Subject: Toy quadcopter for our own label

Hello,

We make plastic parts for other toy brands on our own moulding and hand-assembly lines. To fill those lines we want a product of our own: a radio-controlled toy quadcopter with propeller guards, for beginners indoors and in the garden. We plan 100,000 a year. It should leave our factory at no more than 9 euros, without the remote.

It must fit our 400 mm square carton with the guards on. The flying mass is set at 106 g. It runs on 3.7 V, may draw 14.5 W in hover, and must hover for 0.11 hours (about six and a half minutes) on a charge. At 3.7 V it needs lift of at least 1.3 times its weight, or beginners cannot catch a fall. Radio range is 30 m, with our existing 2.4 GHz remote.

It has to take the 500 mAh lithium pack that we already sell. This measures up to 43 x 25.5 x 7.5 mm and has a two-pin plug of 2.0 mm pitch on a 40 mm lead. Users take it out to charge it, without tools.

Beginners hit walls. A bump at 1 m/s must leave the blades clear of wall and guard. The copter takes off from carpet and from grass 20 mm high. If it lands tilted on one edge, it should drop back onto its feet. The pilot must be able to tell front from rear at dusk.

Blades and guards will break, and we sell spares. The user should change either with a small screwdriver, without opening the body. The toy must pass EN 71-1.

Please send us a design that we can tool up for.

Regards,
Product manager

The designer's answer:

**What the mass and the cell ask of the rotors**

The cell holds 0.5 Ah x 3.7 V = 1.85 Wh. Hovering for 0.11 h at 14.5 W uses 1.6 Wh, or 86 % of it, so there is little to waste.

I add up the mass early: shells, door and lenses 32 g, motors 20, rotors 16, battery 14, guards 13, carriers and motor covers 9, boards 7, screws 6, skids 4, gear lids with their screws 3. That is 124 g, not 106 g. I size everything for 124 g, so each rotor lifts 0.124 x 9.81 / 4 = 0.30 N in hover.

**Large slow rotors, geared down**

The cheapest drive is a brushed motor with a small propeller on its shaft. At 30,000 rpm that means a propeller of about 60 mm. Ideal hover power rises as the diameter falls, so it needs 145 / 60 = 2.4 times the power of a 145 mm rotor, and flight time drops to about three minutes.

Brushless motors could turn large propellers directly, but each needs a three-phase controller with six transistors. A brushed motor needs one. The 9 euro aim decides for brushed motors and gears.

Filling the 400 mm carton would allow 170 mm rotors. The shells and guards, 45 g, would then grow by at least a seventh, about 6 g, and mass is already the tightest target. I stay with 145 mm rotors, 175 mm apart, which makes 350 mm over the guards.

**One gear pair in each pod**

The motor is a coreless 8.5 x 20 mm type. It gives 0.69 mN m per ampere after 0.15 A of no-load current. An 11-tooth pinion drives a 64-tooth gear of module 0.3, a ratio of 5.82. At 88 % efficiency:

- Hover, 1.3 A: 1.15 x 0.69 x 5.82 x 0.88 = 4.1 mN m, against about 4 needed at 4,150 rpm.
- Limit, 2 A: 6.5 mN m, enough for 5,200 rpm and (5,200 / 4,150)² = 1.6 times the weight on a full cell.

At 3.7 V the supply sags and I expect 1.5 times. A blocked rotor draws 6.5 A and puts about 22 mN m / 9.6 mm = 2.3 N on the teeth. The controller therefore stops all four motors within 0.1 s.

The motor hangs below the pod with its shaft up. One carrier of glass-filled nylon holds the motor and both shaft bushes, so a single moulding sets the 11.25 mm gear centres. Polypropylene would creep under the press fits. The gear is nylon and the pinion acetal.

Left open, the gears would pick up hair and fluff through the 21.2 mm hole above them, and a finger could reach them. A polypropylene lid, 0.8 mm thick, covers each pair. It sits on two posts of the upper shell, and two screws from above let the small screwdriver free it. A skirt reaches down into the hole, and the gear's hub turns in an eye with 0.5 mm of air around it.

**A shaft cheap enough to be a spare**

The rotor shaft is soft steel, headed and ground. Its 2.46 mm journal runs in two sintered bronze bushes of 2.5 mm bore. Lift pulls its head against a nylon washer under the lower bush. The gear presses on from above to a shoulder, which leaves 0.4 mm of end play. A hard crash bends the shaft. Its price allows a third spare beside blades and guards: will the buyer stock it?

**Guards that lie below the blades**

A full ring with two spokes takes about 650 mm of rod per rotor. A loop open toward the body, with two legs and one spoke, takes about 415 mm. The ring would add some 7 g over the four, so the loop wins.

The loop is a shallow dish that rises 7 degrees. Its rim lies 12 to 13 mm below the blade tips and its inner edge 7 mm outside their circle. A wall pushes on the rim about 8 mm above the root. A steeper dish would lengthen that lever and tip the rim toward the blades. Each rod is a T section, about 6 mm deep at the root and 3 mm at the rim. The material is polypropylene, which bends before it breaks.

**Two thin shells around everything**

A central box with four tubes would need eight joints, and the lamps would need housings of their own. Two X-shaped shells, closed on each other, give hollow arms that hold lamps and leads.

The wall is 0.8 mm. I choose polypropylene for it: ABS would add about 5 g, and the melt must run 141 mm from the middle to the pod's end, 176 times the wall. In the lower shell the 9.5 mm side of the battery bay comes on top. Whether the grade fills that has to be calculated before the tools are cut. Eleven tongues align the shells and sixteen screws from below close them.

Each arm has an LED strip above a tinted lens in its underside, red in front and green behind.

**Pack, switch and board in the middle**

The belly bay has a pocket of 43.5 x 26 mm for the pack and room behind a partition for its plug. The ABS door swings on a long screw and opens with a finger tab. A foam pad, squeezed from 1.5 to 1.0 mm, holds the pack.

All four motors can draw 8 A, while a small slide switch carries 0.5 A. The switch therefore only gates two transistors on the flight board. The board floats on silicone grommets, which keep rotor vibration from its motion sensor. The antenna is a quarter wave: 300 / 2,400 / 4 m = 31 mm of wire inside the shell.

**Legs for grass**

The motor covers are the lowest parts of the body. The skids hold them 25.7 mm off the floor and stand on about 86 x 77 mm. Tilted onto a guard, the copter leans about 21 degrees. Even with its centre of mass as high as the blades, 71 mm, it would need atan(38 / 71) = 28 degrees to stay over, so it drops back.

**Tools and bought parts**

At 100,000 a year every plastic piece earns a mould, and the four pods share theirs. Only the propellers need two hands. Mouldings get 0.7 degrees of draft on most ribs and bosses. Slides form the hinge lugs, the motor cover's windows and the skids' feet. Motors, pack, plugs, switch, washers, grommets and screws are bought.

**Building and repairing it**

1. Lenses and LED strips go into the lower shell, then the four finished drives.
2. The board and switch follow. Each motor's leads rise inside its cover and run along the arm to a plug on the board.
3. The upper shell drops over the gears and is screwed from below.
4. Motor covers, guards, pack, door, skids, gear lids and propellers go on last.

Two screws of its own free a guard, and one cross screw frees a propeller. For a bent shaft the user also removes the motor cover and the gear lid, draws the 19.6 mm gear up through its 21.2 mm opening and takes the shaft out below.

**Against the brief**

The model below still lacks the stiffer guards and second door catch that I ask for here; both must be in it before moulds are ordered.

- Carton, 400 mm: met, 350 mm.
- Mass, 106 g: missed, about 124 g by my sum. With walls already at 0.8 mm I see no cheap way to lose 18 g: will the buyer accept 124 g, plus what the changes below add?
- Hover, 14.5 W for 0.11 h: power missed by estimate. The controller chops the supply, so the motors' 4 x 1.3 A draw only about 4.04 A from the cell, but 4.04 A x 3.7 V = 14.9 W. At that the cell holds 1.85 / 14.9 = 0.12 h, so the time should still be reached; to be tested. Each gram that the changes below add costs about 1.5 x 14.9 / 124 = 0.18 W more: will the buyer accept that too?
- Lift, 1.3 times the weight: about 1.5 expected at 3.7 V and 124 g, less with the weight of the changes below; to be tested with them in place.
- Wall bump at 1 m/s: missed. I estimate 0.7 m/s, about half the energy; to be tested. The guard's rods must be stiffened to take more than 1 / 0.7² = 2 times the energy, since the copter grows heavier too; their section has to be worked out and will add weight, and the new guard must be tested at 1 m/s.
- Grass, 20 mm: clearance under the body met, 25.7 mm; take-off from grass and carpet to be tested.
- Dropping back onto its feet: met by geometry.
- Pack fit and tool-free change: met. The pocket's 43.5 x 26 mm takes 43 x 25.5 mm, its 8.5 mm depth takes 7.5 mm and the squeezed foam, and the door opens by hand. The socket must still be matched to a sample of the pack's plug, of which I know only the pin count and pitch.
- Spares without opening the body: met, with two outside screws for a guard and one for a propeller.
- Range of 30 m, and front from rear at dusk: to be tested. For the existing remote I still need its radio protocol from the buyer.
- EN 71-1, with EN 62115 for electric toys: missed as long as one finger tab alone opens the door to the pack, a point of EN 62115. The door needs a second catch, held open by hand while the tab is pressed; its place, spring and grip have to be worked out. The rest is to be tested. Blade edges are 0.75 mm thick and tip corners have a 3.5 mm radius.
- 100,000 a year: not shown. It means 400,000 of each pod moulding, or 200,000 of each hand of propeller, and 5.3 million screws, so cavities and assembly hours have to be planned against the buyer's lines.
- 9 euros: not costed; parts, moulding and assembly must be priced before release. Brushed motors, four like drives, polypropylene and the soft shaft serve it; 53 screws, the gear lids and the second catch work against it.

The guards are meant for walls, not for fingers from above. The blades stay within reach, so the carton and the manual must warn users to keep fingers, hair and eyes away from them. Whether a warning is enough under EN 71-1 stays open; if not, the guards need bars above the blades.

design.py (build123d, millimetres) builds the pieces and their assembly, and ends with product, the parts list, where each made piece names the folder of its shop programs. Its other words: bodies: what moves as one, the first standing still; joins: how the copies of a body hold; joints: a tree, each at 0 in the pose drawn; after: joints that move first; holds_by: the pair that keeps a setting, or hand, or load; lifted: off the floor for this move; stops: copies that meet at the end of a range; couples: gears, screws, belts and cables; cables: drawn only; order: each copy with the way it comes from, and how far; show: about six seconds of the product at work; in_place: wound, tied or threaded where it sits; limbs: a latch, tab or flap that bends as part of its piece; yearly: how many are made in a year; spec: the ratings, loads, sizes and flows of such a product; drives: what moves each axis; balances: it walks, flies, swims or balances. Part 1 of 2:

FILE: design.py
"""Toy quadcopter: X-shaped shell, four geared rotors with loop guards, two skids, one lithium cell."""

import math
from functools import cache

from build123d import *


# ---- Airframe. Heights count from the seam of the shells; u runs out along an arm and v across it.
SEAM = 52  # above the floor
ROTOR_PITCH = 175
ARM = ROTOR_PITCH / math.sqrt(2)
ARM_ANGLES = {"front right": 45, "front left": 135, "rear left": 225, "rear right": 315}
WAIST = 75
POD_R = 14.2
WALL = 0.8
DRAFT = 0.7
ARM_WIDTH = [(50, 13.6), (60, 11.6), (70, 10.2), (80, 9.3), (92, 8.6), (104, 9), (117, POD_R), (130, POD_R)]  # u, half width
CROWN = [(-10, 15.5), (10, 15.5), (28, 14), (60, 8.6), (82, 6.4), (105, 5.5), (130, 5.5)]  # radius, height
BELLY = [(0, 16), (30, 16), (58, 8.6), (78, 6.6), (104, 5.4), (130, 5.4)]  # radius, depth
FULLNESS = {1: [(0, 2.2), (40, 2.2), (70, 3), (95, 3.2), (110, 5), (130, 5)], -1: [(0, 3), (95, 3), (110, 5), (130, 5)]}
BAND_EDGE = [(-16, 36), (0, 18), (20, 9.5), (40, 7), (70, 5.5)]  # the raised band over the crown: u, v of its edge
BAND_STEP = [(-30, 0), (-10, 0), (0, 2.4), (24, 2.4), (54, 0), (80, 0)]  # u, height of its step
SKIN_SPANS = {1: [(0, 42, 30), (42, 92, 8), (92, ARM, 8)], -1: [(0, 42, 8), (42, 92, 7), (92, ARM, 8)]}  # lofts: from u, to u, sections
LUG_U, LUG_R, LUG_H = 13, 4.2, 4.9
OPENING_R, NOTCH_R = 10.6, 2.9
VENT_U, VENT_PITCH, VENTS, VENT_W, VENT_V, VENT_SILL = 54.5, 4.3, 4, 2, 7.3, 1.6

# ---- Screws and their bosses
SCREW_D, PILOT_D, CLEAR_D, BOSS_D, HEAD_ROOM_D = 1.7, 1.3, 1.9, 3.6, 3.8
ROOT_U, ROOT_SEAT, ROOT_PILOT = 50, -1.5, 9.3
NECK_SCREWS = [(-10.2, 8.4), (-10.2, -8.4)]  # they clamp motor cover, carrier and both shells
LUG_SEAT, LUG_PAD_D = -2.5, 5.6  # the third screw of a pod is sunk in its lug, clear of the guard
POD_PILOT = 4
LID_SCREWS, LID_PILOT = [(3, 12.4), (3, -12.4)], 0.8  # from above, into posts of the upper shell beside the gears' opening
SOLE = -5.7  # the pads under a pod, which carry guard and motor cover
GUARD_SCREWS = [(7, 6.1), (7, -6.1)]  # they hold only the guard, and end in the lower shell
PEGS, PEG_D, SOCKET_D, SOCKET_BOSS_D = [(2, 9.1), (2, -9.1)], 2.7, 2.75, 4.7  # sockets for the carrier's pegs from above and the guard's from below
LOCATOR_U, LOCATOR_L, LOCATOR_H = 82, 2.8, 1.5

# ---- Drive
MODULE, PINION_TEETH, GEAR_TEETH, SHIFT, DEDENDUM, PRESSURE_ANGLE = 0.3, 11, 64, 0.3, 1.45, 20
PINION_THINNED, GEAR_THINNED = 0.02, 0.08  # the mesh keeps backlash and overlap with its centres 0.1 off
CENTRES = MODULE * (PINION_TEETH + GEAR_TEETH) / 2
GEAR_Z, GEAR_W, GEAR_RIM_D, GEAR_WEB, GEAR_HUB_D, GEAR_HUB = 1.5, 2.2, 16.6, 0.9, 4.4, (0.2, 7)
GEAR_HOLES, GEAR_HOLE_D, GEAR_HOLE_R = 6, 3.4, 5.7
LID_SEAT, LID_FOOT, LID_EYE_D, LID_LAP = 5.7, 4.4, 5.4, 0.6  # the skirt's foot clears a gear that its end play has lifted
PINION_Z, PINION_W, PINION_BORE = 0.9, 3.6, 0.99  # the motor shaft's knurl bites into the bore
MOTOR_D, MOTOR_L, MOTOR_SHAFT_D, MOTOR_SHAFT_L, MOTOR_GRIP = 8.5, 20, 1, 5.5, 5  # size 8520
DECK, DECK_R, TUBE_D, TUBE_L, SOCKET_L, SOCKET_WALL = 1, 10.7, 6.7, 8.5, 7, 0.8
BUSH_TIGHT, MOTOR_TIGHT = 0.05, 0.09  # both seat on shoulders
MOTOR_BORE, MOTOR_RIBS, MOTOR_RIB_W = MOTOR_D + 0.1, 3, 0.6  # only the ribs grip the can, and the socket's wall flexes between them; one faces the gear
DECK_WINDOWS, DECK_WINDOW_D, DECK_WINDOW_R = (45, 115, 245, 315), 4, 6.6
BUSH_BORE, BUSH_D, BUSH_L, BUSH_PROUD = 2.5, 5, 2, GEAR_HUB[0]
WASHER_BORE, WASHER_D, WASHER_T = 2.7, 6, 0.5
END_PLAY = 0.4  # set by the journal's length between head and shoulder; shaft, tube, bushes and washer stray by 0.3 in all
HUB_BORE, SHAFT_HEAD_D, SHAFT_HEAD_T, SHAFT_TOP, KNURL = 2, 4.2, 0.8, 15.6, (1.2, 6.4)
SHAFT_D, KNURL_D, STEM_D = BUSH_BORE - 0.04, HUB_BORE + 0.06, HUB_BORE - 0.04  # journal; the gear's seat, whose knurl passes the bushes freely; the propeller's stem
SHAFT_NECK = -TUBE_L - BUSH_PROUD - END_PLAY - WASHER_T
SHAFT_PROFILE = [(0, SHAFT_NECK - SHAFT_HEAD_T), (SHAFT_HEAD_D / 2 - 0.2, SHAFT_NECK - SHAFT_HEAD_T), (SHAFT_HEAD_D / 2, SHAFT_NECK - SHAFT_HEAD_T + 0.2), (SHAFT_HEAD_D / 2, SHAFT_NECK),
                 (SHAFT_D / 2, SHAFT_NECK), (SHAFT_D / 2, GEAR_HUB[0]), (KNURL_D / 2, GEAR_HUB[0]), (KNURL_D / 2, KNURL[1]), (STEM_D / 2, KNURL[1] + 0.2),
                 (STEM_D / 2, SHAFT_TOP - 0.3), (STEM_D / 2 - 0.3, SHAFT_TOP), (0, SHAFT_TOP)]
CROSS_Z, CROSS_SCREW_D, CROSS_HOLE_D, CROSS_PILOT_D = SHAFT_TOP - 1.8, 1.2, 1.25, 1  # the hole lies at the stem's tip, where a knock hardly bends it

# ---- Propeller
PROP_R, PROP_TOP, PROP_HUB_D, PROP_HUB_Z, PROP_EYE_D = 72.5, 17, 5.6, 7.2, 2.1
BLADE = [(14, -8.2), (PROP_R, -8.3), (PROP_R, 4.4), (14, 13.8), (6, 6.6)]  # from the leading edge round the tip to the hub
BLADE_CORNERS = (20, 3.5, 3.5, 5, 2)
BLADE_PITCH, BLADE_CAMBER, BLADE_EDGE = 105, 0.012, 0.75  # hovers at 4,150 rpm, and lifts 1.6 times the weight at 5,200
BLADE_THICK = [(0, 1.5), (20, 1.15), (PROP_R, 0.9)]
PROP_ANGLES = {"front right": 127, "front left": 42, "rear left": 130.5, "rear right": 51}

# ---- Guard
RIM_U, RIM_R, CORNER_R, LEG_ANGLE, LEG_APEX = 81.5, 96.5, 20.5, 71, -2.5
ROD_W, ROD_EDGE, SPOKE_W, GUSSET_R = 3.4, 0.7, 3.2, 7
ROD_T, KEEL_W, KEEL_DEPTH = 1.3, 1.2, (6.6, 3)  # each rod is a T; its depth at the rotor's axis and at the rim
GUARD_FLAT_R, GUARD_RISE, GUARD_BEND_R = 19, 7, 20
YOKE_R, YOKE_W, YOKE_T, YOKE_ANGLE, GUARD_PEG_L = 9.3, 4.4, 2.8, 105, 2.8

# ---- Motor cover
COVER_NOSE_R, COVER_TAIL_R, COVER_TAIL_U, COVER_TOP, COVER_WALL, EAR_D, EAR_T = 4.9, 6.3, -13.2, -4.2, 0.8, 4.4, 1
WINDOW_W, WINDOW_H, WINDOW_PITCH, WINDOW_Z = 2.4, 12.5, 3.7, -16
CRADLE_D, CRADLE_H, CRADLE_GAP = MOTOR_D + 0.05, 3, 4
COVER = [(SOLE, 0, 0), (-12.5, 0, 0.2), (-24.5, -9.5, 0.6), (-26.3, -10.5, 1.9)]  # height, u of the nose, how far drawn in
COVER_HOLLOW = [(0, 0, 1), (0, -0.25, 1), (0.6, 0, 1), (1.2, 0, 0.6)]  # how far the inside departs from these, in walls

# ---- Arm lamp
LENS_U, LENS_L, LENS_W, LENS_WALL, LENS_DEPTH, LAMP_SEAT, LAMP_SCREW_PITCH, LAMP_PILOT = 83.5, 24, 7.6, 0.8, 6.6, -0.9, 31, -5
STRIP_ENDS, STRIP_W, STRIP_T, STRIP_PAD_X, STRIP_PAD_PITCH = (-21.5, 18.1), 6, 0.6, -19.5, 2.4
STRIP_TOP = LAMP_SEAT + LENS_WALL + STRIP_T

# ---- Battery bay, door and cell
BAY_W, BAY_FRONT, BAY_REAR, BAY_TOP, BAY_RIM, BAY_CORNER = 28, 30, -30.5, -7.1, -16.6, 1.5
BAY_L, BAY_Y = BAY_FRONT - BAY_REAR, (BAY_FRONT + BAY_REAR) / 2
CELL_W, CELL_L, CELL_T = 25, 42.5, 7.5  # pouch 752540 with its protection board
POCKET_W, POCKET_L, PARTITION_W = 26, 43.5, 20  # between the ribs, and up to the partition that keeps the plugs off the pouch: takes the largest such pack, 25.5 x 43
CELL_REAR = BAY_FRONT - (POCKET_L + CELL_L) / 2
SPRUE_HOLE_D = 3.5  # the sprue is drilled out of the ceiling, so that no stub meets the pouch
FOAM_W, FOAM_L, FOAM_T = 9, 20, 1.5  # the shut door squeezes it by a third against the cell
DOOR_T, DOOR_GAP, DOOR_SLOTS, DOOR_SLOT_PITCH, DOOR_RIB, DOOR_RIB_PITCH, DOOR_OPENS = 1, 0.15, 7, 5, 5.4, 3, 94
HINGE_Y, HINGE_Z, HINGE_R, HINGE_L, KNUCKLE_W, HEEL = BAY_FRONT + 2, -18.5, 1.7, 16.6, 8, 3.5
HINGE_SCREW_D, HINGE_SCREW_L, HINGE_CLEAR_D, HINGE_PILOT_D = 1.4, 16, 1.6, 1.1
DOOR_W, DOOR_FRONT = BAY_W - 2 * DOOR_GAP, BAY_FRONT - DOOR_GAP
LATCH_W, LATCH_T, LATCH_TOP, LEDGE, BARB, BARB_W, LATCH_BENDS = 12, 1.3, -2.8, -11.4, 0.6, 7, 8.5  # the tab frees the door at about 4 N
PLUG_Y, PLUG_Z, PLUG_L, LEAD_SOCKET_L, POLE_PITCH = -16.4, -12.3, 6, 7, 2
PLUG_END = (PLUG_L + LEAD_SOCKET_L) / 2
LEAD_D, LEAD_PITCH, LEAD_BEND_R, TIE_W, TIE_T = 1.3, 1.4, 3.9, 1.8, 0.8  # 22 AWG
LANE_Y = PLUG_Y - 2 * LEAD_BEND_R  # the slack of both leads lies here, between plug and latch
LEAD_X = -PLUG_END - LEAD_BEND_R - LEAD_PITCH / 2  # where the board's pair of leads passes the ceiling

# ---- Skids
FOOT_X, FOOT_Y, FOOT_Z, FOOT_T, FOOT_W, FOOT_PILOT, LEG_X = 21.5, 29, -15.2, 3, 6, 5.4, 27
SKID_T, RUNNER_W, LEG_W, SKID_BEND_R = 2.5, 6, 5.4, 6  # an oval rod
RUNNER_X, RUNNER_END, LEG_DROP = 44, 50, 6
SKID_WAVE = [(-6, -14), (3, -14), (13, -10), (23, -10), (40, 0), (60, 0)]  # y, how far the runner swings in under the waist

# ---- Boards
BOARD_W, BOARD_T, BOARD_Z, BOARD_CORNER, BOARD_HOLE_PITCH, BOARD_HOLE_D = 40, 1, -2.8, 3, 32.6, 4
BOARD_TOP = BOARD_Z + BOARD_T
DAMPER_BORE, DAMPER_D, DAMPER_FLANGE, DAMPER_GAP = 3, 5.6, 1.25, 1.1  # a grommet on a post, whose length sets the squeeze of both flanges
POST_SEAT, POST_TOP, POST_PILOT_D, POST_PILOT, BOARD_SCREW_D, BOARD_SCREW_L, BOARD_SCREW_HEAD_D = BOARD_Z - DAMPER_GAP, BOARD_TOP + DAMPER_GAP, 1.1, -7.2, 1.4, 5, 4.5
BOARD_KEY, KEY_D, KEY_NOTCH_R = (5.5, BOARD_W / 2), 2.2, 1.6  # lets the board in one way round only
MOTOR_SOCKET, LAMP_SOCKET, SWITCH_SOCKET = (16.6, 10), (11, 17.3), (3.4, -17.3)  # the first two repeat round the board
BATTERY_PADS, ANTENNA_PAD = [(-4.9, -17.6), (-7.7, -16.9)], (0, 18)
PH = dict(pitch=2, length=5.9, width=4.5, height=6, mated=8)  # JST PH
PICO = dict(pitch=1.25, length=4.25, width=3.2, height=4.2, mated=5.7)  # Molex PicoBlade
PLUG_GRIP = 0.04
ANTENNA_D, ANTENNA_UP, ANTENNA_RUN, ANTENNA_BEND_R = 0.6, 9, 22, 2
SWITCH_L, SWITCH_H, SWITCH_DEPTH, KNOB, KNOB_L, SWITCH_TRAVEL = 8.6, 3.7, 3.7, 1.6, 4, 2  # SS12D00
SWITCH_Y, SWITCH_BOARD_L, SWITCH_BOARD_H, SWITCH_PAD_X = -31.8, 17, 6, 6.9

ARMS = [Rot(0, 0, angle) for angle in ARM_ANGLES.values()]
PODS = [arm * Pos(ARM, 0) for arm in ARMS]
QUARTERS = [Rot(0, 0, angle - 45) for angle in ARM_ANGLES.values()]
POD_SCREWS = [*NECK_SCREWS, (LUG_U, 0)]
LAMP_SCREWS = [(LENS_U + way * LAMP_SCREW_PITCH / 2, 0) for way in (-1, 1)]
BOARD_HOLES = [(x * BOARD_HOLE_PITCH / 2, y * BOARD_HOLE_PITCH / 2) for x in (-1, 1) for y in (-1, 1)]
FEET = [(x * FOOT_X, y * FOOT_Y) for x in (-1, 1) for y in (-1, 1)]
UP = (Align.CENTER, Align.CENTER, Align.MIN)
DOWN = (Align.CENTER, Align.CENTER, Align.MAX)


# ---------------------------------------------------------------- shared features

def along(rows, x, blend=10):
    """The value at x on a line through the rows, whose corners are blended."""
    slopes = [(b[1] - a[1]) / (b[0] - a[0]) for a, b in zip(rows, rows[1:])]
    ramp = lambda t: max(t, 0) + max(blend - abs(t), 0) ** 3 / (6 * blend**2)
    return rows[0][1] + slopes[0] * (x - rows[0][0]) + sum((b - a) * ramp(x - row[0]) for a, b, row in zip(slopes, slopes[1:], rows[1:]))


def ease(x, start, end):
    t = min(max((x - start) / (end - start), 0), 1)
    return t * t * (3 - 2 * t)


def boss(d, tip, root, draft=DRAFT):
    """A round boss or core pin, d across at the height tip, and drafted toward the height root."""
    plane = Plane((0, 0, tip), z_dir=(0, 0, root - tip))
    if not draft:
        return Solid.make_cylinder(d / 2, abs(root - tip), plane)
    return Solid.make_cone(d / 2, d / 2 + abs(root - tip) * math.tan(math.radians(draft)), abs(root - tip), plane)


def pin(d, start, end):
    return boss(d, start, end, 0)


def pilot(mouth, floor):
    """The cored hole in which a screw cuts its thread."""
    return boss(PILOT_D - 2 * abs(floor - mouth) * math.tan(math.radians(DRAFT)), floor, mouth)


def pad(length, width, tip, root, corner=0, draft=DRAFT):
    """A rib or block, length x width at the height tip, and drafted toward the height root."""
    grow = abs(root - tip) * math.tan(math.radians(draft))
    with BuildPart() as block:
        with BuildSketch(Plane((0, 0, root), x_dir=(1, 0, 0), z_dir=(0, 0, tip - root))):
            if corner:
                RectangleRounded(length + 2 * grow, width + 2 * grow, corner + grow)
            else:
                Rectangle(length + 2 * grow, width + 2 * grow)
        extrude(amount=abs(root - tip), taper=draft)
    return block.part


def egg(nose_u=0.0, inset=0.0):
    """The outline round a pod's shaft tube and motor."""
    nose, tail = COVER_NOSE_R - inset, COVER_TAIL_R - inset
    lean = (tail - nose) / (nose_u - COVER_TAIL_U)
    side = math.sqrt(1 - lean**2)
    a, b = (nose_u + nose * lean, nose * side), (COVER_TAIL_U + tail * lean, tail * side)
    with BuildSketch() as outline:
        with BuildLine():
            ThreePointArc((a[0], -a[1]), (nose_u + nose, 0), a)
            Line(a, b)
            ThreePointArc(b, (COVER_TAIL_U - tail, 0), (b[0], -b[1]))
            Line((b[0], -b[1]), (a[0], -a[1]))
        make_face()
    return outline.face()


# ---------------------------------------------------------------- the skin of the airframe

def half_width(u):
    """Half an arm's width: a hyperbola through the waist, which runs on into neck and pod."""
    share = ease(u, 55, 75)
    return (1 - share) * WAIST**2 / 8 / max(u, 1e-9) + share * along(ARM_WIDTH, u, 6.5)


def skin_height(x, y, side):
    """How far the crown (side 1) or belly (-1) stands from the seam; x runs along the front right arm."""
    u, v, r = max(abs(x), abs(y)), min(abs(x), abs(y)), math.hypot(x, y)
    high = along(CROWN if side > 0 else BELLY, r)
    if side > 0:
        for way in (1, -1):
            beside = way * y - along(BAND_EDGE, way * x)
            high -= along(BAND_STEP, way * x, 7) * ease(beside, -3, 3) * (1 - ease(beside, 2, 40))
    lean = 0.06  # gives the flanks their draft at the seam
    return high * (math.sqrt(1 + lean**2 - (v / half_width(u)) ** along(FULLNESS[side], r)) - lean) / (math.hypot(1, lean) - lean)


def skin_section(spine, edge, side, inset):
    """A section from an arm's middle line to the seam."""
    points, step, sweep_angle, count = [], 1e-4, math.radians(86), 26 if side > 0 else 12
    for k in range(count + 1):
        share = math.sin(sweep_angle * k / count) / math.sin(sweep_angle)
        x, y = (a + share * (b - a) for a, b in zip(spine, edge))
        normal = Vector(skin_height(x - step, y, side) - skin_height(x + step, y, side), skin_height(x, y - step, side) - skin_height(x, y + step, side), 2 * step)
        point = Vector(x, y, skin_height(x, y, side)) - normal.normalized() * inset
        points.append((point.X, point.Y, side * point.Z if k < count else 0))
    return Edge.make_spline(points, parameters=list(range(count + 1)))


@cache
def skin(side, inset=0.0):
    """One half of the body: root, arm and neck are lofted from the waist to each rotor, and closed by a revolve."""
    faces = []
    for turn in (lambda u, v: (u, v), lambda u, v: (-v, u)):
        for start, end, count in SKIN_SPANS[side]:
            sections = []
            for k in range(count + 1):
                even, crowded = k / count, math.sin(math.pi / 2 * k / count) ** 2  # few sections crowd toward the ends, where the lofts meet
                spine = start + (end - start) * (even + (crowded - even) * min(1, 10 / count))
                u = spine + WAIST / math.sqrt(8) * (1 - ease(spine, -60, 75)) / (1 - ease(0, -60, 75))
                sections.append([skin_section(turn(spine, 0), turn(u, way * half_width(u)), side, inset) for way in (1, -1)])
            faces += Shell.make_loft([Wire(halves) for halves in sections]).faces()
        faces.append(Face.revolve(sections[-1][1], 180, Axis((*turn(ARM, 0), 0), (0, 0, 1))))
    faces += [face.rotate(Axis.Z, 180) for face in faces]
    seam = [edge for face in faces for edge in face.edges() if edge.length > 1 and abs(edge.position_at(0.5).Z) < 1e-4]
    return Solid(Shell([*faces, Face(Wire.combine(seam, 1e-3)[0])])).rotate(Axis.Z, 45)


def lug(side, inset=0.0):
    with BuildPart() as dome:
        add(boss(2 * (LUG_R - inset) - 0.6, side * (LUG_H - inset), 0, 4))
        fillet(dome.edges().filter_by(GeomType.CIRCLE).sort_by(Axis.Z)[-1 if side > 0 else 0], 3.2 - inset)
    return Pos(LUG_U, 0) * dome.part


def vents(side):
    """Four slots in each flank of an arm."""
    slot = pad(VENT_W, 8, side * VENT_SILL, side * 11, 0.7, 1)
    return [Pos(VENT_U + k * VENT_PITCH, way * (VENT_V + 4)) * slot for k in range(VENTS) for way in (1, -1)]


def switch_ribs(side):
    """Two ribs that flank the switch, notched for its board."""
    with BuildPart() as ribs:
        with Locations(*[(way * (SWITCH_L + WALL + 0.2) / 2, SWITCH_Y - 2.7) for way in (1, -1)]):
            add(pad(WALL, 10, 0, side * 16))
        with Locations((0, SWITCH_Y + BOARD_T / 2)):
            Box(20, BOARD_T + 0.1, SWITCH_BOARD_H, mode=Mode.SUBTRACT)
    return ribs.part


def knob_slot(side):
    return Pos(0, -WAIST / 2) * pad(KNOB + SWITCH_TRAVEL + 0.8, 4, side * (KNOB / 2 + 0.2), 0, draft=5)


# ---------------------------------------------------------------- shells

@cache
def upper_shell_features():
    """The outer body, the room in it, and what is cut in from outside."""
    lid_posts = [pod * Pos(*place) for pod in PODS for place in LID_SCREWS]
    with BuildPart() as outer:
        add(skin(1))
        with Locations(*PODS):
            add(lug(1))
        add([post * boss(BOSS_D, LID_SEAT, 0) for post in lid_posts])
    with BuildPart() as room:
        add(skin(1, WALL))
        add([*(pod * lug(1, WALL) for pod in PODS), knob_slot(1)])
        screws = [(pod * Pos(*place), POD_PILOT) for pod in PODS for place in POD_SCREWS] + [(arm * Pos(ROOT_U, 0), ROOT_PILOT) for arm in ARMS]
        add([switch_ribs(1), *(place * boss(BOSS_D, 0, 12) for place, depth in screws), *(post * boss(BOSS_D, 0, 12) for post in lid_posts)], mode=Mode.SUBTRACT)
        add([place * pilot(0, depth) for place, depth in screws])
    with BuildPart() as keyhole:
        with BuildSketch(Plane.XY.offset(1)):
            Circle(OPENING_R)
            with Locations((-CENTRES, 0)):
                Circle(NOTCH_R)
        extrude(amount=8)
    lid_pilots = [post * pilot(LID_SEAT + 1, LID_PILOT) for post in lid_posts]
    return outer.part, room.part, [pod * keyhole.part for pod in PODS] + [arm * slot for arm in ARMS for slot in vents(1)] + lid_pilots


def make_upper_shell():
    outer, room, openings = upper_shell_features()
    with BuildPart() as shell:
        add(outer)
        add(room, mode=Mode.SUBTRACT)
        add(openings, mode=Mode.SUBTRACT)
    return shell.part


def hinge_lugs():
    with BuildPart() as lugs:
        with BuildSketch(Plane.YZ) as profile:
            with Locations((HINGE_Y, HINGE_Z)):
                Polygon((-HINGE_R + 0.05, -HINGE_R), (HINGE_R - 0.05, -HINGE_R), (HINGE_R + 0.6, 10.5), (-HINGE_R - 0.15, 10.5), align=None)
            fillet(profile.vertices().group_by(Axis.Y)[0], 0.5)
        extrude(amount=HINGE_L / 2 + 1, both=True)
        with Locations(*[(way * (HINGE_L + KNUCKLE_W + 0.5) / 4, HINGE_Y) for way in (1, -1)]):
            add(pad((HINGE_L - KNUCKLE_W) / 2 - 0.3, 10, HINGE_Z - HINGE_R - 0.1, -7), mode=Mode.INTERSECT)
    return lugs.part


def hinge_bore():
    """The hinge's screw cuts its thread in both lugs, so that it ties them without drawing them onto the knuckle."""
    return Pos(0, HINGE_Y, HINGE_Z) * Rot(0, 90, 0) * pin(HINGE_PILOT_D, -HINGE_L, HINGE_L)


def battery_bay():
    """The bay, with ribs that guide the cell and stop the door, and windows in its ceiling."""
    with BuildPart() as bay:
        with Locations((0, BAY_Y)):
            add(pad(BAY_W, BAY_L, BAY_TOP, BAY_RIM - 5, BAY_CORNER))
        with Locations(*[(way * (POCKET_W / 2 + 2.1), y) for way in (1, -1) for y in (-8, 22)]):
            add(pad(4, WALL, BAY_RIM + DOOR_T, BAY_TOP), mode=Mode.SUBTRACT)
        with Locations((0, BAY_FRONT - POCKET_L - WALL / 2)):
            add(pad(PARTITION_W, WALL - 0.2, BAY_TOP - CELL_T, BAY_TOP), mode=Mode.SUBTRACT)
        # the latch's window, through which the lead's socket goes in, and the necked slot into which its wires snap
        windows = [(0, BAY_REAR + 3.7, LATCH_W + 1, 6), (LEAD_X, LANE_Y, LEAD_PITCH + LEAD_D + 0.4, LEAD_D + 0.3), (LEAD_X + 3, LANE_Y - 0.2, 6, LEAD_D - 0.2)]
        windows += [(way * 7, y, 8, length) for way in (1, -1) for y, length in ((-8, 7), (11, 13))]
        for x, y, length, width in windows:
            add(Pos(x, y) * pad(length, width, BAY_TOP + WALL, BAY_TOP, 0.5))
    return bay.part


def board_post():
    """A boss with crossed ribs, which seat a grommet, and a post that passes through it and stops the screw."""
    with BuildPart() as post:
        add(boss(DAMPER_BORE, POST_TOP, POST_SEAT, 0))
        chamfer(post.edges().group_by(Axis.Z)[-1], 0.2)
        add(boss(BOSS_D, POST_SEAT, -17))
        with PolarLocations(0, 2, 0, 180):
            add(pad(DAMPER_D, WALL, POST_SEAT, -17))
    return post.part


LOCATORS = [arm * Pos(LOCATOR_U, 0) * Rot(0, 0, way * 90) * Pos(half_width(LOCATOR_U), 0) for arm in ARMS for way in (1, -1)]
LOCATORS += [Rot(0, 0, angle) * Pos(WAIST / 2, 0) for angle in (0, 90, 180)]


@cache
def lower_shell_features():
    """The outer body, the room in it, what is cut in from outside, and the tongues that locate the upper shell."""
    foot_pads = lambda inset: [Pos(math.copysign((FOOT_X + LEG_X) / 2, x), y) * pad(LEG_X - FOOT_X + 7.4 - 2 * inset, 7.4 - 2 * inset, FOOT_Z + inset, -9, 3.5 - inset, 8) for x, y in FEET]
    with BuildPart() as outer:
        add(skin(-1))
        add([*(pod * lug(-1) for pod in PODS), *foot_pads(0), Pos(0, BAY_Y) * pad(BAY_W + 2.2, BAY_L + 2.2, BAY_RIM, -9, BAY_CORNER + 1.1, 6)])
        soles = [pod * Pos(*place) * boss(SOCKET_BOSS_D, SOLE, -3.2, 3) for pod in PODS for place in NECK_SCREWS + GUARD_SCREWS + PEGS]
        soles += [pod * Pos(LUG_U, 0) * boss(LUG_PAD_D, SOLE, -3.2, 3) for pod in PODS]
        door_stops = [Pos(k * DOOR_RIB_PITCH, HINGE_Y + 1.6) * pad(1.2, 5, BAY_RIM, -4.5) for k in (-1, 0, 1)]
        add([*soles, hinge_lugs(), *door_stops])
    with BuildPart() as room:
        add(skin(-1, WALL))
        add([*(pod * lug(-1, WALL) for pod in PODS), *foot_pads(WALL), knob_slot(-1)])
        bosses = [pod * Pos(*place) * boss(BOSS_D, -DECK, -7) for pod in PODS for place in NECK_SCREWS + GUARD_SCREWS]
        bosses += [pod * Pos(LUG_U, 0) * boss(2 * LUG_R - 1.2, -DECK, -7) for pod in PODS]
        bosses += [pod * Pos(*place) * boss(SOCKET_BOSS_D - 0.2, -DECK, -7) for pod in PODS for place in PEGS]
        bosses += [arm * Pos(ROOT_U, 0) * boss(HEAD_ROOM_D + 2 * WALL, 0, -14) for arm in ARMS]
        bosses += [arm * Pos(*place) * boss(BOSS_D, LAMP_SEAT, -10) for arm in ARMS for place in LAMP_SCREWS]
        bosses += [*(Pos(*place) * board_post() for place in BOARD_HOLES), Pos(*BOARD_KEY) * boss(KEY_D, POST_TOP, BAY_TOP)]
        bosses += [Pos(*place) * boss(BOSS_D, FOOT_Z + FOOT_PILOT, FOOT_Z) for place in FEET]
        ribs = [place * pad(2 * LOCATOR_L, WALL, 0, -14) for place in LOCATORS]
        add([*bosses, *ribs, switch_ribs(-1), Pos(0, BAY_Y) * pad(BAY_W + 2 * WALL, BAY_L + 2 * WALL, BAY_TOP + WALL, -17, BAY_CORNER + WALL)], mode=Mode.SUBTRACT)
        pilots = [arm * Pos(*place) * pilot(LAMP_SEAT, LAMP_PILOT) for arm in ARMS for place in LAMP_SCREWS]
        pilots += [Pos(*place) * pin(POST_PILOT_D, POST_TOP, POST_PILOT) for place in BOARD_HOLES]
        lug_cores = [Pos(way * (HINGE_L + KNUCKLE_W + 0.5) / 4, HINGE_Y + 0.15) * pad(2.2, 2.2, HINGE_Z + HINGE_R, -7) for way in (1, -1)]
        add([*pilots, *lug_cores, Pos(0, BAY_REAR + 2.3) * pad(BARB_W + 1, 7, LEDGE, BAY_TOP + WALL)])
    with BuildPart() as pod_window:
        extrude(Pos(0, 0, -3) * egg(0, -0.15), amount=5, dir=(0, 0, -1))
    openings = [battery_bay(), *(pod * pod_window.part for pod in PODS), *(arm * slot for arm in ARMS for slot in vents(-1))]
    openings += [arm * Pos(LENS_U, 0) * pad(LENS_L + 0.2, LENS_W + 0.2, -3.5, -10, LENS_W / 2) for arm in ARMS]
    openings += [pod * Pos(*place) * boss(CLEAR_D, -DECK, -8) for pod in PODS for place in NECK_SCREWS]
    openings += [pod * Pos(LUG_U, 0) * (boss(HEAD_ROOM_D, LUG_SEAT, -8) + pin(CLEAR_D, -DECK, LUG_SEAT)) for pod in PODS]
    openings += [pod * Pos(*place) * pilot(SOLE - 1, -DECK) for pod in PODS for place in GUARD_SCREWS]
    openings += [pod * Pos(*place) * boss(SOCKET_D, -DECK, -8) for pod in PODS for place in PEGS]
    openings += [arm * Pos(ROOT_U, 0) * (boss(HEAD_ROOM_D, ROOT_SEAT, -14) + pin(CLEAR_D, 0, ROOT_SEAT)) for arm in ARMS]
    openings += [Pos(*place) * pilot(FOOT_Z - 1, FOOT_Z + FOOT_PILOT) for place in FEET]
    with BuildPart() as tongue:
        with BuildSketch(Plane.XZ):
            Polygon((-LOCATOR_L, 0), (-WALL - 0.15, 0), (-WALL - 0.75, LOCATOR_H), (-LOCATOR_L + 0.1, LOCATOR_H), align=None)
        extrude(amount=WALL / 2, both=True)
    return outer.part, room.part, openings, [place * tongue.part for place in LOCATORS]


def make_lower_shell():
    outer, room, openings, tongues = lower_shell_features()
    with BuildPart() as shell:
        add(outer)
        add(room, mode=Mode.SUBTRACT)
        add([*openings, hinge_bore(), pin(SPRUE_HOLE_D, BAY_TOP - 1, BAY_TOP + WALL + 1)], mode=Mode.SUBTRACT)
        add(tongues)
    return shell.part


LATCH_ROOT = (BAY_REAR + 3.5, LATCH_TOP - 1)


def make_battery_door():
    inner, rear, knee = BAY_RIM + DOOR_T, BAY_REAR, LATCH_TOP - LATCH_T - 0.5
    with BuildPart() as door:
        with BuildSketch(Plane.XY.offset(BAY_RIM)):
            with Locations((0, BAY_Y)):
                RectangleRounded(DOOR_W, BAY_L - 2 * DOOR_GAP, BAY_CORNER)
            with Locations((0, rear)):
                Rectangle(LATCH_W + 2, 2 * 4.6, mode=Mode.SUBTRACT)
            with Locations((0, 3)), GridLocations(2 * KNUCKLE_W, DOOR_SLOT_PITCH, 2, DOOR_SLOTS):
                SlotOverall(5.5, 1.6, mode=Mode.SUBTRACT)
        extrude(amount=DOOR_T)
        # three ribs, which run out from the knuckle
        with BuildSketch(Plane.YZ):
            Polygon((rear + 8, BAY_RIM), (DOOR_FRONT - 5, BAY_RIM - DOOR_RIB), (HINGE_Y + 1, BAY_RIM - DOOR_RIB), (DOOR_FRONT - 1, BAY_RIM), align=None)
        ribs = extrude(amount=KNUCKLE_W, both=True, mode=Mode.PRIVATE)
        add([ribs & (Pos(k * DOOR_RIB_PITCH, 0) * pad(DOOR_T, 80, BAY_RIM - DOOR_RIB - 1, BAY_RIM)) for k in (-1, 0, 1)])
        # the latch: a springy bow, whose outer leg has the barb and ends in a finger tab
        with BuildSketch(Plane.YZ):
            with BuildLine():
                Polyline((rear + 4 + LATCH_T, knee), (rear + 4.3 + LATCH_T, inner), (rear + 4.3 + LATCH_T, BAY_RIM), (rear + 4.3, BAY_RIM), (rear + 4, knee))
                ThreePointArc((rear + 4, knee), (rear + 3.5, LATCH_TOP - LATCH_T), (rear + 3, knee))
                Polyline((rear + 3, knee), (rear + 0.15 + LATCH_T, BAY_RIM), (rear + 0.1 + LATCH_T, BAY_RIM - 1.8), (rear + 0.1, BAY_RIM - 1.8), (rear + 0.1, BAY_RIM), (rear + 0.15, LEDGE - 0.05),
                         (rear - BARB - 0.1, LEDGE + 0.4), (rear - BARB - 0.1, LEDGE + 0.8), (rear + 1, LEDGE + 3.4), (rear + 3 - LATCH_T, knee))
                ThreePointArc((rear + 3 - LATCH_T, knee), (rear + 3.5, LATCH_TOP), (rear + 4 + LATCH_T, knee))
            make_face()
        latch = extrude(amount=LATCH_W / 2 + 1, both=True, mode=Mode.PRIVATE)
        add(latch & pad(LATCH_W, 80, LATCH_TOP + 1, BAY_RIM - 2))
        with Locations(*[(way * (BARB_W / 2 + 2), rear + 0.15, LEDGE - 0.1) for way in (1, -1)]):
            Box(4, 2, 4, align=(Align.CENTER, Align.MAX, Align.MIN), mode=Mode.SUBTRACT)
        # the knuckle, with a heel that stops the open door on the shell's ribs
        with BuildSketch(Plane.YZ):
            with Locations((HINGE_Y, HINGE_Z)):
                Circle(HINGE_R)
                Polygon((-5.5, 2.4), (-5.5, 1.9), (-HINGE_R, -0.4), (0.2, -HEEL), (HINGE_R - 0.05, -HEEL), (HINGE_R, 0), (0, HINGE_R), (DOOR_FRONT - HINGE_Y, HINGE_R), (DOOR_FRONT - HINGE_Y, 2.4), align=None)
                Circle(HINGE_CLEAR_D / 2, mode=Mode.SUBTRACT)
        knuckle = extrude(amount=KNUCKLE_W / 2 + 1, both=True, mode=Mode.PRIVATE)
        add(knuckle & pad(KNUCKLE_W - 0.2, 80, HINGE_Z - HEEL - 1, inner))
    return door.part


# ---------------------------------------------------------------- rotor drive

def tooth_outline(teeth, shift, thinned):
    """Involute teeth, the first one on +x."""
    pitch_r, pressure = MODULE * teeth / 2, math.radians(PRESSURE_ANGLE)
    base_r, tip_r, root_r = pitch_r * math.cos(pressure), pitch_r + MODULE * (1 + shift), pitch_r - MODULE * (DEDENDUM - shift)
    involute = lambda angle: math.tan(angle) - angle
    thick = MODULE * (math.pi / 2 + 2 * shift * math.tan(pressure)) - thinned
    half = lambda r: thick / 2 / pitch_r + involute(pressure) - involute(math.acos(min(base_r / r, 1)))
    polar = lambda r, angle: (r * math.cos(angle), r * math.sin(angle))
    start_r, step, edges = max(base_r, root_r), 2 * math.pi / teeth, []
    for k in range(teeth):
        left, right = ([polar(r, k * step + way * half(r)) for r in (root_r, start_r, (start_r + tip_r) / 2, tip_r)] for way in (1, -1))
        edges += [Edge.make_three_point_arc(*right[1:]), Edge.make_line(right[3], left[3]), Edge.make_three_point_arc(*left[:0:-1])]
        edges.append(Edge.make_three_point_arc(left[1], polar(root_r - 0.03, (k + 0.5) * step), polar(start_r, (k + 1) * step - half(start_r))))
    return Face(Wire(edges))


def make_spur_gear():
    with BuildPart() as gear:
        extrude(Pos(0, 0, GEAR_Z) * tooth_outline(GEAR_TEETH, -SHIFT, GEAR_THINNED), amount=GEAR_W)
        add(boss(GEAR_RIM_D, GEAR_Z + GEAR_W - GEAR_WEB, GEAR_Z, 3), mode=Mode.SUBTRACT)
        add([boss(GEAR_HUB_D, end, GEAR_Z + GEAR_W - GEAR_WEB) for end in GEAR_HUB])
        with PolarLocations(GEAR_HOLE_R, GEAR_HOLES, 180 / GEAR_TEETH):
            Hole(GEAR_HOLE_D / 2, 10)
        Hole(HUB_BORE / 2, 10)
        # the lower mouth stays square, since it stops on the shaft's shoulder; the shaft's tip leads it in
        chamfer(gear.edges().filter_by(GeomType.CIRCLE).filter_by(lambda edge: abs(edge.radius - HUB_BORE / 2) < 1e-3).sort_by(Axis.Z)[-1], 0.3)
    return gear.part


def make_pinion():
    with BuildPart() as pinion:
        extrude(tooth_outline(PINION_TEETH, SHIFT, PINION_THINNED), amount=PINION_W)
        Hole(PINION_BORE / 2, 10)
        chamfer(pinion.edges().filter_by(GeomType.CIRCLE).filter_by(lambda edge: edge.is_closed).sort_by(Axis.Z)[0], 0.2)
    return pinion.part


def make_rotor_shaft():  # its knurl is drawn plain
    with BuildPart() as shaft:
        with BuildSketch(Plane.XZ):
            Polygon(*SHAFT_PROFILE, align=None)
        revolve(axis=Axis.Z)
        with Locations(Plane.XZ.shift_origin((0, 0, CROSS_Z))):
            Hole(CROSS_HOLE_D / 2, 5)
    return shaft.part


def make_bush(bore=BUSH_BORE):
    with BuildPart() as bush:
        with BuildSketch(Plane.XZ):
            # each chamfer ends in a land, so that the punches have no feather edge
            end = [(bore / 2, 0.15), (BUSH_BORE / 2 + 0.08, 0.15), (BUSH_BORE / 2 + 0.28, 0), (BUSH_D / 2 - 0.28, 0), (BUSH_D / 2 - 0.08, 0.15), (BUSH_D / 2, 0.15)]
            Polygon(*end, *[(r, BUSH_L - z) for r, z in end[::-1]], align=None)
        revolve(axis=Axis.Z)
    return bush.part


def make_drive_carrier():
    seat_l, seat_d, socket_d = BUSH_L - BUSH_PROUD, BUSH_D - BUSH_TIGHT, MOTOR_D - MOTOR_TIGHT
    with BuildPart() as carrier:
        with BuildSketch():
            Circle(DECK_R)
            with Locations((-CENTRES, 0)):
                Circle(MOTOR_D / 2 + SOCKET_WALL + 0.2)
            with Locations((NECK_SCREWS[0][0], 0)):
                SlotCenterToCenter(2 * NECK_SCREWS[0][1], BOSS_D + 0.4, rotation=90)
            SlotCenterPoint((DECK_R, 0), (LUG_U, 0), BOSS_D + 0.4)
            with Locations(*POD_SCREWS):
                Circle(CLEAR_D / 2, mode=Mode.SUBTRACT)
            with Locations((-CENTRES, 0)):
                Circle(2.3, mode=Mode.SUBTRACT)
            with Locations(*[Rot(0, 0, angle) * Pos(DECK_WINDOW_R, 0) for angle in DECK_WINDOWS]):
                Circle(DECK_WINDOW_D / 2, mode=Mode.SUBTRACT)
        extrude(amount=-DECK)
        add(boss(TUBE_D, -TUBE_L, -DECK))
        with Locations((-CENTRES / 2 + 0.7, 0)):
            add(pad(5, SOCKET_WALL, -SOCKET_L + 1, -DECK))
        with Locations((-CENTRES, 0)):
            add(boss(MOTOR_BORE + 2 * SOCKET_WALL, -SOCKET_L, -DECK))
            add(boss(MOTOR_BORE, -DECK, -SOCKET_L), mode=Mode.SUBTRACT)
            with PolarLocations(MOTOR_BORE / 2, MOTOR_RIBS):
                add(pad(SOCKET_WALL, MOTOR_RIB_W, -SOCKET_L, -DECK))
            add([pin(socket_d, -DECK, -DECK - MOTOR_GRIP), boss(socket_d, -DECK - MOTOR_GRIP, -SOCKET_L), boss(socket_d, -SOCKET_L + 0.5, -SOCKET_L, 25)], mode=Mode.SUBTRACT)
        with Locations(*PEGS):
            add(boss(PEG_D - 0.4, -DECK - 1.4, -DECK, 8))
        add([pin(seat_d, 0, -seat_l), pin(seat_d, -TUBE_L, -TUBE_L + seat_l), boss(BUSH_D - 1.3, -TUBE_L + seat_l, -seat_l)], mode=Mode.SUBTRACT)
        add([boss(seat_d, -0.2, 0, 30), boss(seat_d, -TUBE_L + 0.2, -TUBE_L, 30)], mode=Mode.SUBTRACT)
    return carrier.part


def make_gear_lid():
    """A plate on two posts of the upper shell, with a skirt that reaches into the opening and leaves room for the pinion."""
    with BuildPart() as lid:
        add(boss(2 * OPENING_R - 0.6, LID_FOOT, LID_SEAT))
        add(boss(2 * OPENING_R - 0.6 - 2 * WALL, LID_SEAT, LID_FOOT), mode=Mode.SUBTRACT)
        with Locations((-CENTRES, 0)):
            add(boss(2 * NOTCH_R, LID_SEAT, LID_FOOT), mode=Mode.SUBTRACT)
        with BuildSketch(Plane.XY.offset(LID_SEAT)):
            Circle(OPENING_R + LID_LAP)
            with Locations((-CENTRES, 0)):
                Circle(NOTCH_R + LID_LAP)
            with Locations((LID_SCREWS[0][0], 0)):
                SlotCenterToCenter(2 * LID_SCREWS[0][1], BOSS_D, rotation=90)
            Circle(LID_EYE_D / 2, mode=Mode.SUBTRACT)
            with Locations(*LID_SCREWS):
                Circle(CLEAR_D / 2, mode=Mode.SUBTRACT)
        extrude(amount=WALL)
    return lid.part


def cover_body(inset):
    with BuildPart() as body:
        rows = [[size + inset * share for size, share in zip(row, shares)] for row, shares in zip(COVER, COVER_HOLLOW)]
        loft([Pos(0, 0, z) * egg(nose, drawn) for z, nose, drawn in rows], ruled=True)
        loft([Pos(0, 0, SOLE) * egg(0, inset), Pos(0, 0, COVER_TOP) * egg(0, inset)], ruled=True)
    return body.part


def cover_windows():
    """Three windows, through both flanks, which let the propeller's wash cool the motor."""
    with BuildPart() as windows:
        with BuildSketch(Plane.XZ):
            with Locations((-CENTRES, WINDOW_Z)), GridLocations(WINDOW_PITCH, 0, 3, 1):
                SlotOverall(WINDOW_H, WINDOW_W, rotation=90)
        extrude(amount=COVER_TAIL_R + 2, both=True)
    return windows.part


def motor_cradle():
    """Two ribs bear on the motor's end and hold it against the deck; their four horns locate its tail. The leads pass a gap in the inner one."""
    seat = -DECK - MOTOR_L
    with BuildPart() as cradle:
        with Locations((-CENTRES, 0)):
            with GridLocations(WINDOW_PITCH, 0, 2, 1):
                add(pad(COVER_WALL, 2 * COVER_TAIL_R, seat + CRADLE_H, COVER[-1][0]))
            add([boss(CRADLE_D, seat, seat + CRADLE_H + 1), boss(CRADLE_D, seat + CRADLE_H - 1, seat + CRADLE_H + 1, 15)], mode=Mode.SUBTRACT)
            with Locations((-WINDOW_PITCH / 2, 0)):
                add(pad(2 * COVER_WALL, CRADLE_GAP, COVER[-1][0], seat + 1), mode=Mode.SUBTRACT)
    return cradle.part


def make_motor_cover():
    with BuildPart() as cover:
        add(cover_body(0))
        with BuildSketch(Plane.XY.offset(SOLE)):
            with Locations((NECK_SCREWS[0][0], 0)):
                SlotCenterToCenter(2 * NECK_SCREWS[0][1], EAR_D, rotation=90)
            with Locations(*NECK_SCREWS):
                Circle(CLEAR_D / 2, mode=Mode.SUBTRACT)
        extrude(amount=-EAR_T)
        add([cover_body(COVER_WALL) - motor_cradle(), cover_windows()], mode=Mode.SUBTRACT)
        with Locations((COVER_TAIL_U + 0.1, 0, COVER[-1][0])), GridLocations(3.4, 0, 2, 1):
            add(pad(1.2, 3.6, 2 * COVER_WALL, -0.1, 0.5), mode=Mode.SUBTRACT)
    return cover.part


# ---------------------------------------------------------------- propeller, guard and skid

def blade_height(x, y):
    """The top of a propeller that turns clockwise: flat over the hub, twisted and cambered beyond it."""
    share = ease(abs(x), 2, 15)
    slope = math.copysign(BLADE_PITCH / (2 * math.pi) / math.hypot(x, 38), x)
    return PROP_TOP - share * (slope * y + BLADE_CAMBER * y * y)


BLADE_STATIONS = [4 * k for k in range(-19, 20)]


def blade_section(x):
    share = ease(abs(x), 2, 15)
    trailing = along([BLADE[3], BLADE[2]], abs(x))
    middle, half = math.copysign(1, x) * share * (trailing + BLADE[1][1]) / 2, (1 - share) * 8.5 + share * (trailing - BLADE[1][1]) / 2
    thick = along(BLADE_THICK, abs(x))
    across = [middle + way * (half + 1) for way in (-1, 0, 1)]
    top = [(x, y, blade_height(x, y)) for y in across]
    under = [(x, y, blade_height(x, y) - thick + (thick - BLADE_EDGE) * ((y - middle) / half) ** 2) for y in across]
    return Wire([Edge.make_spline(top, parameters=[0, 1, 2]), Edge.make_line(top[2], under[2]), Edge.make_spline(under[::-1], parameters=[0, 1, 2]), Edge.make_line(under[0], top[0])])


def cross_pilot():
    return Pos(0, 0, CROSS_Z) * Rot(90, 0, 0) * pin(CROSS_PILOT_D, -PROP_HUB_D, PROP_HUB_D)


@cache
def make_propeller_a():
    with BuildPart() as propeller:
        add(Solid.make_loft([blade_section(x) for x in BLADE_STATIONS]))
        with BuildSketch() as plan:
            Polygon(*BLADE, *[(-x, -y) for x, y in BLADE], align=None)
            for (x, y), radius in zip(BLADE, BLADE_CORNERS):
                fillet([plan.vertices().sort_by_distance((way * x, way * y, 0))[0] for way in (1, -1)], radius)
        extrude(amount=30, mode=Mode.INTERSECT)
        add(boss(PROP_HUB_D - 0.1, PROP_HUB_Z, PROP_TOP - 0.7))
        add([pin(HUB_BORE, PROP_HUB_Z, SHAFT_TOP), boss(PROP_EYE_D, SHAFT_TOP, PROP_TOP + 1), boss(HUB_BORE, PROP_HUB_Z + 0.4, PROP_HUB_Z, 35), cross_pilot()], mode=Mode.SUBTRACT)
    return propeller.part


def make_propeller_b():
    with BuildPart() as propeller:
        add(mirror(make_propeller_a(), Plane.XZ, mode=Mode.PRIVATE))
    return propeller.part


def guard_dish(top, bottom, reach=110):
    """The dish that a guard lies in, between two depths, each given at the axis and at the rim (bottom None: all below): flat at the pod, then a cone."""
    height = lambda r, depth: SOLE + max(r - GUARD_FLAT_R, 0) * math.tan(math.radians(GUARD_RISE)) - depth[0] - (depth[1] - depth[0]) * r / RIM_U
    line = lambda depth: [(r, height(r, depth)) for r in (0, GUARD_FLAT_R, reach)]
    with BuildPart() as dish:
        with BuildSketch(Plane.XZ) as section:
            Polygon(*(line(bottom) if bottom else [(0, -60), (reach, -60)]), *line(top)[::-1], align=None)
            fillet(section.vertices().filter_by_position(Axis.X, GUARD_FLAT_R - 1, GUARD_FLAT_R + 1), GUARD_BEND_R)
        revolve(axis=Axis.Z)
    return dish.part.rotate(Axis.Z, 180)


def guard_sector(grow):
    """All that the loop's middle line encloses, grown on each side."""
    spread = math.radians(LEG_ANGLE)
    apex = LEG_APEX - grow / math.sin(spread)
    with BuildSketch() as sector:
        with Locations(Pos(RIM_U - RIM_R, 0) * Rot(0, 0, 180)):
            Circle(RIM_R + grow)
        Polygon((apex, 0), (apex + 300 * math.cos(spread), -300 * math.sin(spread)), (apex + 300 * math.cos(spread), 300 * math.sin(spread)), align=None, mode=Mode.INTERSECT)
        fillet([corner for corner in sector.vertices() if abs(corner.Y) > 1], CORNER_R + grow)
    return sector.sketch


def guard_keel():
    """The drafted rib under loop and spoke."""
    low, high = SOLE - KEEL_DEPTH[0], SOLE + 10
    grow = (high - low) * math.tan(math.radians(DRAFT))
    with BuildPart() as keel:
        for way, mode in ((1, Mode.ADD), (-1, Mode.SUBTRACT)):
            loft([Pos(0, 0, z) * guard_sector(way * half).face() for z, half in ((low, KEEL_W / 2 - 0.05), (high, KEEL_W / 2 - 0.05 + grow))], ruled=True, mode=mode)
        with Locations((RIM_U / 2, 0)):
            add(pad(RIM_U, KEEL_W - 0.1, low, high))
        add(boss(2 * YOKE_R - 2, high, low), mode=Mode.SUBTRACT)
        add(guard_dish((ROD_T / 3, ROD_T / 3), KEEL_DEPTH), mode=Mode.INTERSECT)
    return keel.part


def make_guard():
    yoke = Edge.make_circle(YOKE_R, start_angle=-YOKE_ANGLE, end_angle=YOKE_ANGLE)
    with BuildPart() as guard:
        with BuildSketch(Plane.XY.offset(-20)) as plan:
            add(guard_sector(ROD_W / 2))
            add(guard_sector(-ROD_W / 2), mode=Mode.SUBTRACT)
            Rectangle(RIM_U, SPOKE_W, align=(Align.MIN, Align.CENTER))
            fillet([corner for corner in plan.vertices() if corner.X > RIM_U - 5], GUSSET_R)
            Circle(YOKE_R, mode=Mode.SUBTRACT)
            SlotArc(yoke, YOKE_W)
            with Locations((LUG_U, 0)):
                Circle(LUG_PAD_D / 2 + 0.4)
            fillet([corner for corner in plan.vertices() if corner.X > -2 and YOKE_R < math.hypot(corner.X, corner.Y) < 20], 1)
        extrude(amount=50)
        add(guard_dish((0, 0), (ROD_T, ROD_T)), mode=Mode.INTERSECT)
        flanks, top = guard.faces().filter_by(lambda face: abs(face.normal_at().Z) < 0.1), guard.faces().filter_by(lambda face: face.normal_at().Z > 0.9)
        fillet([edge for edge in top.edges() if edge in flanks.edges()], ROD_EDGE)
        add(guard_keel())
        # the yoke, with two pegs and the holes of its two screws
        with BuildSketch(Plane.XY.offset(SOLE - ROD_T / 2)):
            SlotArc(yoke, YOKE_W - 0.7)
        extrude(amount=ROD_T / 2 - YOKE_T)
        with Locations(*PEGS):
            add(boss(PEG_D, SOLE + GUARD_PEG_L, SOLE))
        chamfer(guard.edges().filter_by_position(Axis.Z, SOLE + GUARD_PEG_L - 0.01, SOLE + GUARD_PEG_L + 0.01).filter_by(lambda edge: edge.is_closed), 0.3)
        with Locations(*GUARD_SCREWS):
            add(pin(CLEAR_D, SOLE, SOLE - YOKE_T), mode=Mode.SUBTRACT)
    return guard.part


def skid_x(y, z):
    """How far out the skid's middle line lies: the legs splay, and the runner waves."""
    return LEG_X + (RUNNER_X - LEG_X + along(SKID_WAVE, abs(y), 4)) * ease(-z, -FOOT_Z + FOOT_T, SEAM - SKID_T)

def skid_foot():
    """Drafted both ways from the leg's middle line."""
    middle, slope = skid_x(FOOT_Y, FOOT_Z - FOOT_T), math.tan(math.radians(DRAFT))
    with BuildPart() as foot:
        with BuildSketch():
            with Locations(((FOOT_X + LEG_X) / 2 + 0.5, 0)):
                RectangleRounded(LEG_X - FOOT_X + FOOT_W + 1, FOOT_W + 0.4, 2.2)
            with Locations((FOOT_X, 0)):
                Circle(CLEAR_D / 2, mode=Mode.SUBTRACT)
        extrude(amount=-2 * FOOT_T)
        halves = [pad(2 * (FOOT_T - FOOT_W * slope), FOOT_W - 0.2, way * (middle - FOOT_X + FOOT_W), 0) for way in (1, -1)]
        add(Pos(middle, 0) * Rot(0, 90, 0) * (halves[0] + halves[1]), mode=Mode.INTERSECT)
    return foot.part


def make_skid():
    floor, foot = -SEAM + SKID_T / 2, skid_foot()
    with BuildLine() as side_view:
        leg = [(FOOT_Y, FOOT_Z - FOOT_T / 2), (FOOT_Y, FOOT_Z - LEG_DROP), (RUNNER_END, floor)]
        FilletPolyline(*[(-y, z) for y, z in leg], *leg[::-1], radius=SKID_BEND_R)
    path = side_view.wire()

    def section(t):
        """An oval that lies across the side view, widened by the rod's slant."""
        (y, z, _), (dy, dz, _) = path @ t, path % t
        width = (RUNNER_W + (LEG_W - RUNNER_W) * ease(z, floor, FOOT_Z)) * math.hypot(1, (skid_x(y + dy, z + dz) - skid_x(y - dy, z - dz)) / 2)
        return Wire.make_ellipse(width / 2, SKID_T / 2, Plane((skid_x(y, z), y, z), x_dir=(1, 0, 0), z_dir=(0, dy, dz)))

    with BuildPart() as skid:
        add(Solid.make_loft([section(k / 60) for k in range(61)]))
        with Locations(*[(0, way * FOOT_Y, FOOT_Z) for way in (1, -1)]):
            add(foot)
    return skid.part


# ---------------------------------------------------------------- lamps and boards

def make_arm_lens():
    with BuildPart() as lens:
        add(pad(LENS_L - 0.2, LENS_W - 0.2, -LENS_DEPTH, 0, LENS_W / 2 - 0.2, 1))
        fillet(lens.edges().group_by(Axis.Z)[0], 1.6)
        with BuildSketch():
            SlotCenterToCenter(LAMP_SCREW_PITCH, BOSS_D + 0.6)
            SlotOverall(LENS_L + 1, LENS_W + 1)
            with GridLocations(LAMP_SCREW_PITCH, 0, 2, 1):
                Circle(CLEAR_D / 2, mode=Mode.SUBTRACT)
        extrude(amount=LENS_WALL)
        hollow = pad(LENS_L - 0.2 - 2 * LENS_WALL, LENS_W - 0.2 - 2 * LENS_WALL, -LENS_DEPTH + LENS_WALL, LENS_WALL, LENS_W / 2 - 0.2 - LENS_WALL, 1)
        add(hollow.fillet(0.8, hollow.edges().group_by(Axis.Z)[0]), mode=Mode.SUBTRACT)
    return lens.part


def make_led_strip():
    with BuildPart() as strip:
        with BuildSketch():
            with Locations((sum(STRIP_ENDS) / 2, 0)):
                RectangleRounded(STRIP_ENDS[1] - STRIP_ENDS[0], STRIP_W, 1)
            with GridLocations(LAMP_SCREW_PITCH, 0, 2, 1):
                Circle(CLEAR_D / 2, mode=Mode.SUBTRACT)
        extrude(amount=STRIP_T)
    return strip.part


def make_flight_board():
    with BuildPart() as board:
        with BuildSketch():
            RectangleRounded(BOARD_W, BOARD_W, BOARD_CORNER)
            with Locations(*BOARD_HOLES):
                Circle(BOARD_HOLE_D / 2, mode=Mode.SUBTRACT)
            with Locations(ANTENNA_PAD):
                Circle(ANTENNA_D / 2 + 0.1, mode=Mode.SUBTRACT)
            with Locations(BOARD_KEY):
                Circle(KEY_NOTCH_R, mode=Mode.SUBTRACT)
        extrude(amount=BOARD_T)
    return board.part


def make_switch_board():
    with BuildPart() as board:
        with BuildSketch():
            RectangleRounded(SWITCH_BOARD_L, SWITCH_BOARD_H, 0.5)
        extrude(amount=BOARD_T)
    return board.part


def make_antenna():  # a quarter wave at 2.4 GHz
    with BuildPart() as antenna:
        with BuildLine() as path:
            FilletPolyline((0, 0, -BOARD_T - 0.5), (0, 0, ANTENNA_UP), (0, -ANTENNA_RUN, ANTENNA_UP), radius=ANTENNA_BEND_R)
        with BuildSketch(Plane.XY.offset(-BOARD_T - 0.5)):
            Circle(ANTENNA_D / 2)
        sweep(path=path.line)
    return antenna.part


# ---------------------------------------------------------------- bought parts

def make_screw(d, length):
    with BuildPart() as screw:
        with BuildSketch(Plane.XZ):
            Polygon((0, -length), (0.1 * d, -length), (d / 2, 0.8 * d - length), (d / 2, 0), (0.94 * d, 0), (0.94 * d, 0.48 * d), (0.65 * d, 0.83 * d), (0, 0.83 * d), align=None)
        revolve(axis=Axis.Z)
        with BuildSketch(Plane.XY.offset(0.35 * d)):
            Rectangle(d, 0.22 * d)
            Rectangle(0.22 * d, d)
        extrude(amount=d, mode=Mode.SUBTRACT)
    return screw.part


def make_board_screw():
    with BuildPart() as screw:
        with Locations((0, 0, 0.3)):
            add(make_screw(BOARD_SCREW_D, BOARD_SCREW_L + 0.3))
        Cylinder(BOARD_SCREW_HEAD_D / 2, 0.3, align=UP)
    return screw.part


def make_motor():
    with BuildPart() as motor:
        Cylinder(MOTOR_D / 2, MOTOR_L, align=DOWN)
        chamfer(motor.edges().filter_by(GeomType.CIRCLE), 0.3)
        Hole(MOTOR_SHAFT_D / 2 + 0.02, MOTOR_L - 3)
    return motor.part


def make_motor_shaft():
    with BuildPart() as shaft:
        add(pin(MOTOR_SHAFT_D, -MOTOR_L + 3.1, MOTOR_SHAFT_L))
    return shaft.part


def make_thrust_washer():
    with BuildPart() as washer:
        Cylinder(WASHER_D / 2, WASHER_T, align=UP)
        Hole(WASHER_BORE / 2, 1)
    return washer.part


def make_board_damper():
    with BuildPart() as grommet:
        with Locations((0, 0, -DAMPER_FLANGE), (0, 0, BOARD_T)):
            Cylinder(DAMPER_D / 2, DAMPER_FLANGE, align=UP)
        fillet(grommet.edges().filter_by(GeomType.CIRCLE), 0.4)
        Cylinder(BOARD_HOLE_D / 2, BOARD_T, align=UP)
        Hole(DAMPER_BORE / 2, 5)
    return grommet.part


def make_battery_pad():
    with BuildPart() as foam:
        Box(FOAM_W, FOAM_L, FOAM_T, align=UP)
    return foam.part


def make_socket(pitch, length, width, height, mated):
    with BuildPart() as socket:
        Box(length, width, height, align=UP)
        with Locations((0, 0, 1.2)):
            Box(length - 1, width - 1, height, align=UP, mode=Mode.SUBTRACT)
        with Locations((0, -width / 2, 1.2)):
            Box(1, 1.2, height, align=UP, mode=Mode.SUBTRACT)
    return socket.part


def make_plug(pitch, length, width, height, mated):
    with BuildPart() as plug:
        with Locations((0, 0, 1.2)):
            Box(length - 1 + PLUG_GRIP, width - 1, height - 1.2, align=UP)
        with Locations((0, -width / 2, 1.2)):
            Box(0.9, 0.6, height - 1.2, align=(Align.CENTER, Align.MIN, Align.MIN))
        with Locations((0, 0, height)):
            Box(length, width - 0.6, mated - height, align=UP)
    return plug.part


def make_battery():
    with BuildPart() as cell:
        Box(CELL_W, CELL_L, CELL_T, align=(Align.CENTER, Align.MIN, Align.MIN))
        fillet(cell.edges().filter_by(Axis.Y), 1.5)
    return cell.part


def plug_nose(grip):
    """Two bevelled corners key the plug."""
    with BuildPart() as nose:
        Box(4, 2.6, 4.4 + grip, align=(Align.MAX, Align.CENTER, Align.CENTER))
        chamfer(nose.edges().filter_by(Axis.X).group_by(Axis.Y)[-1], 0.7)
    return nose.part
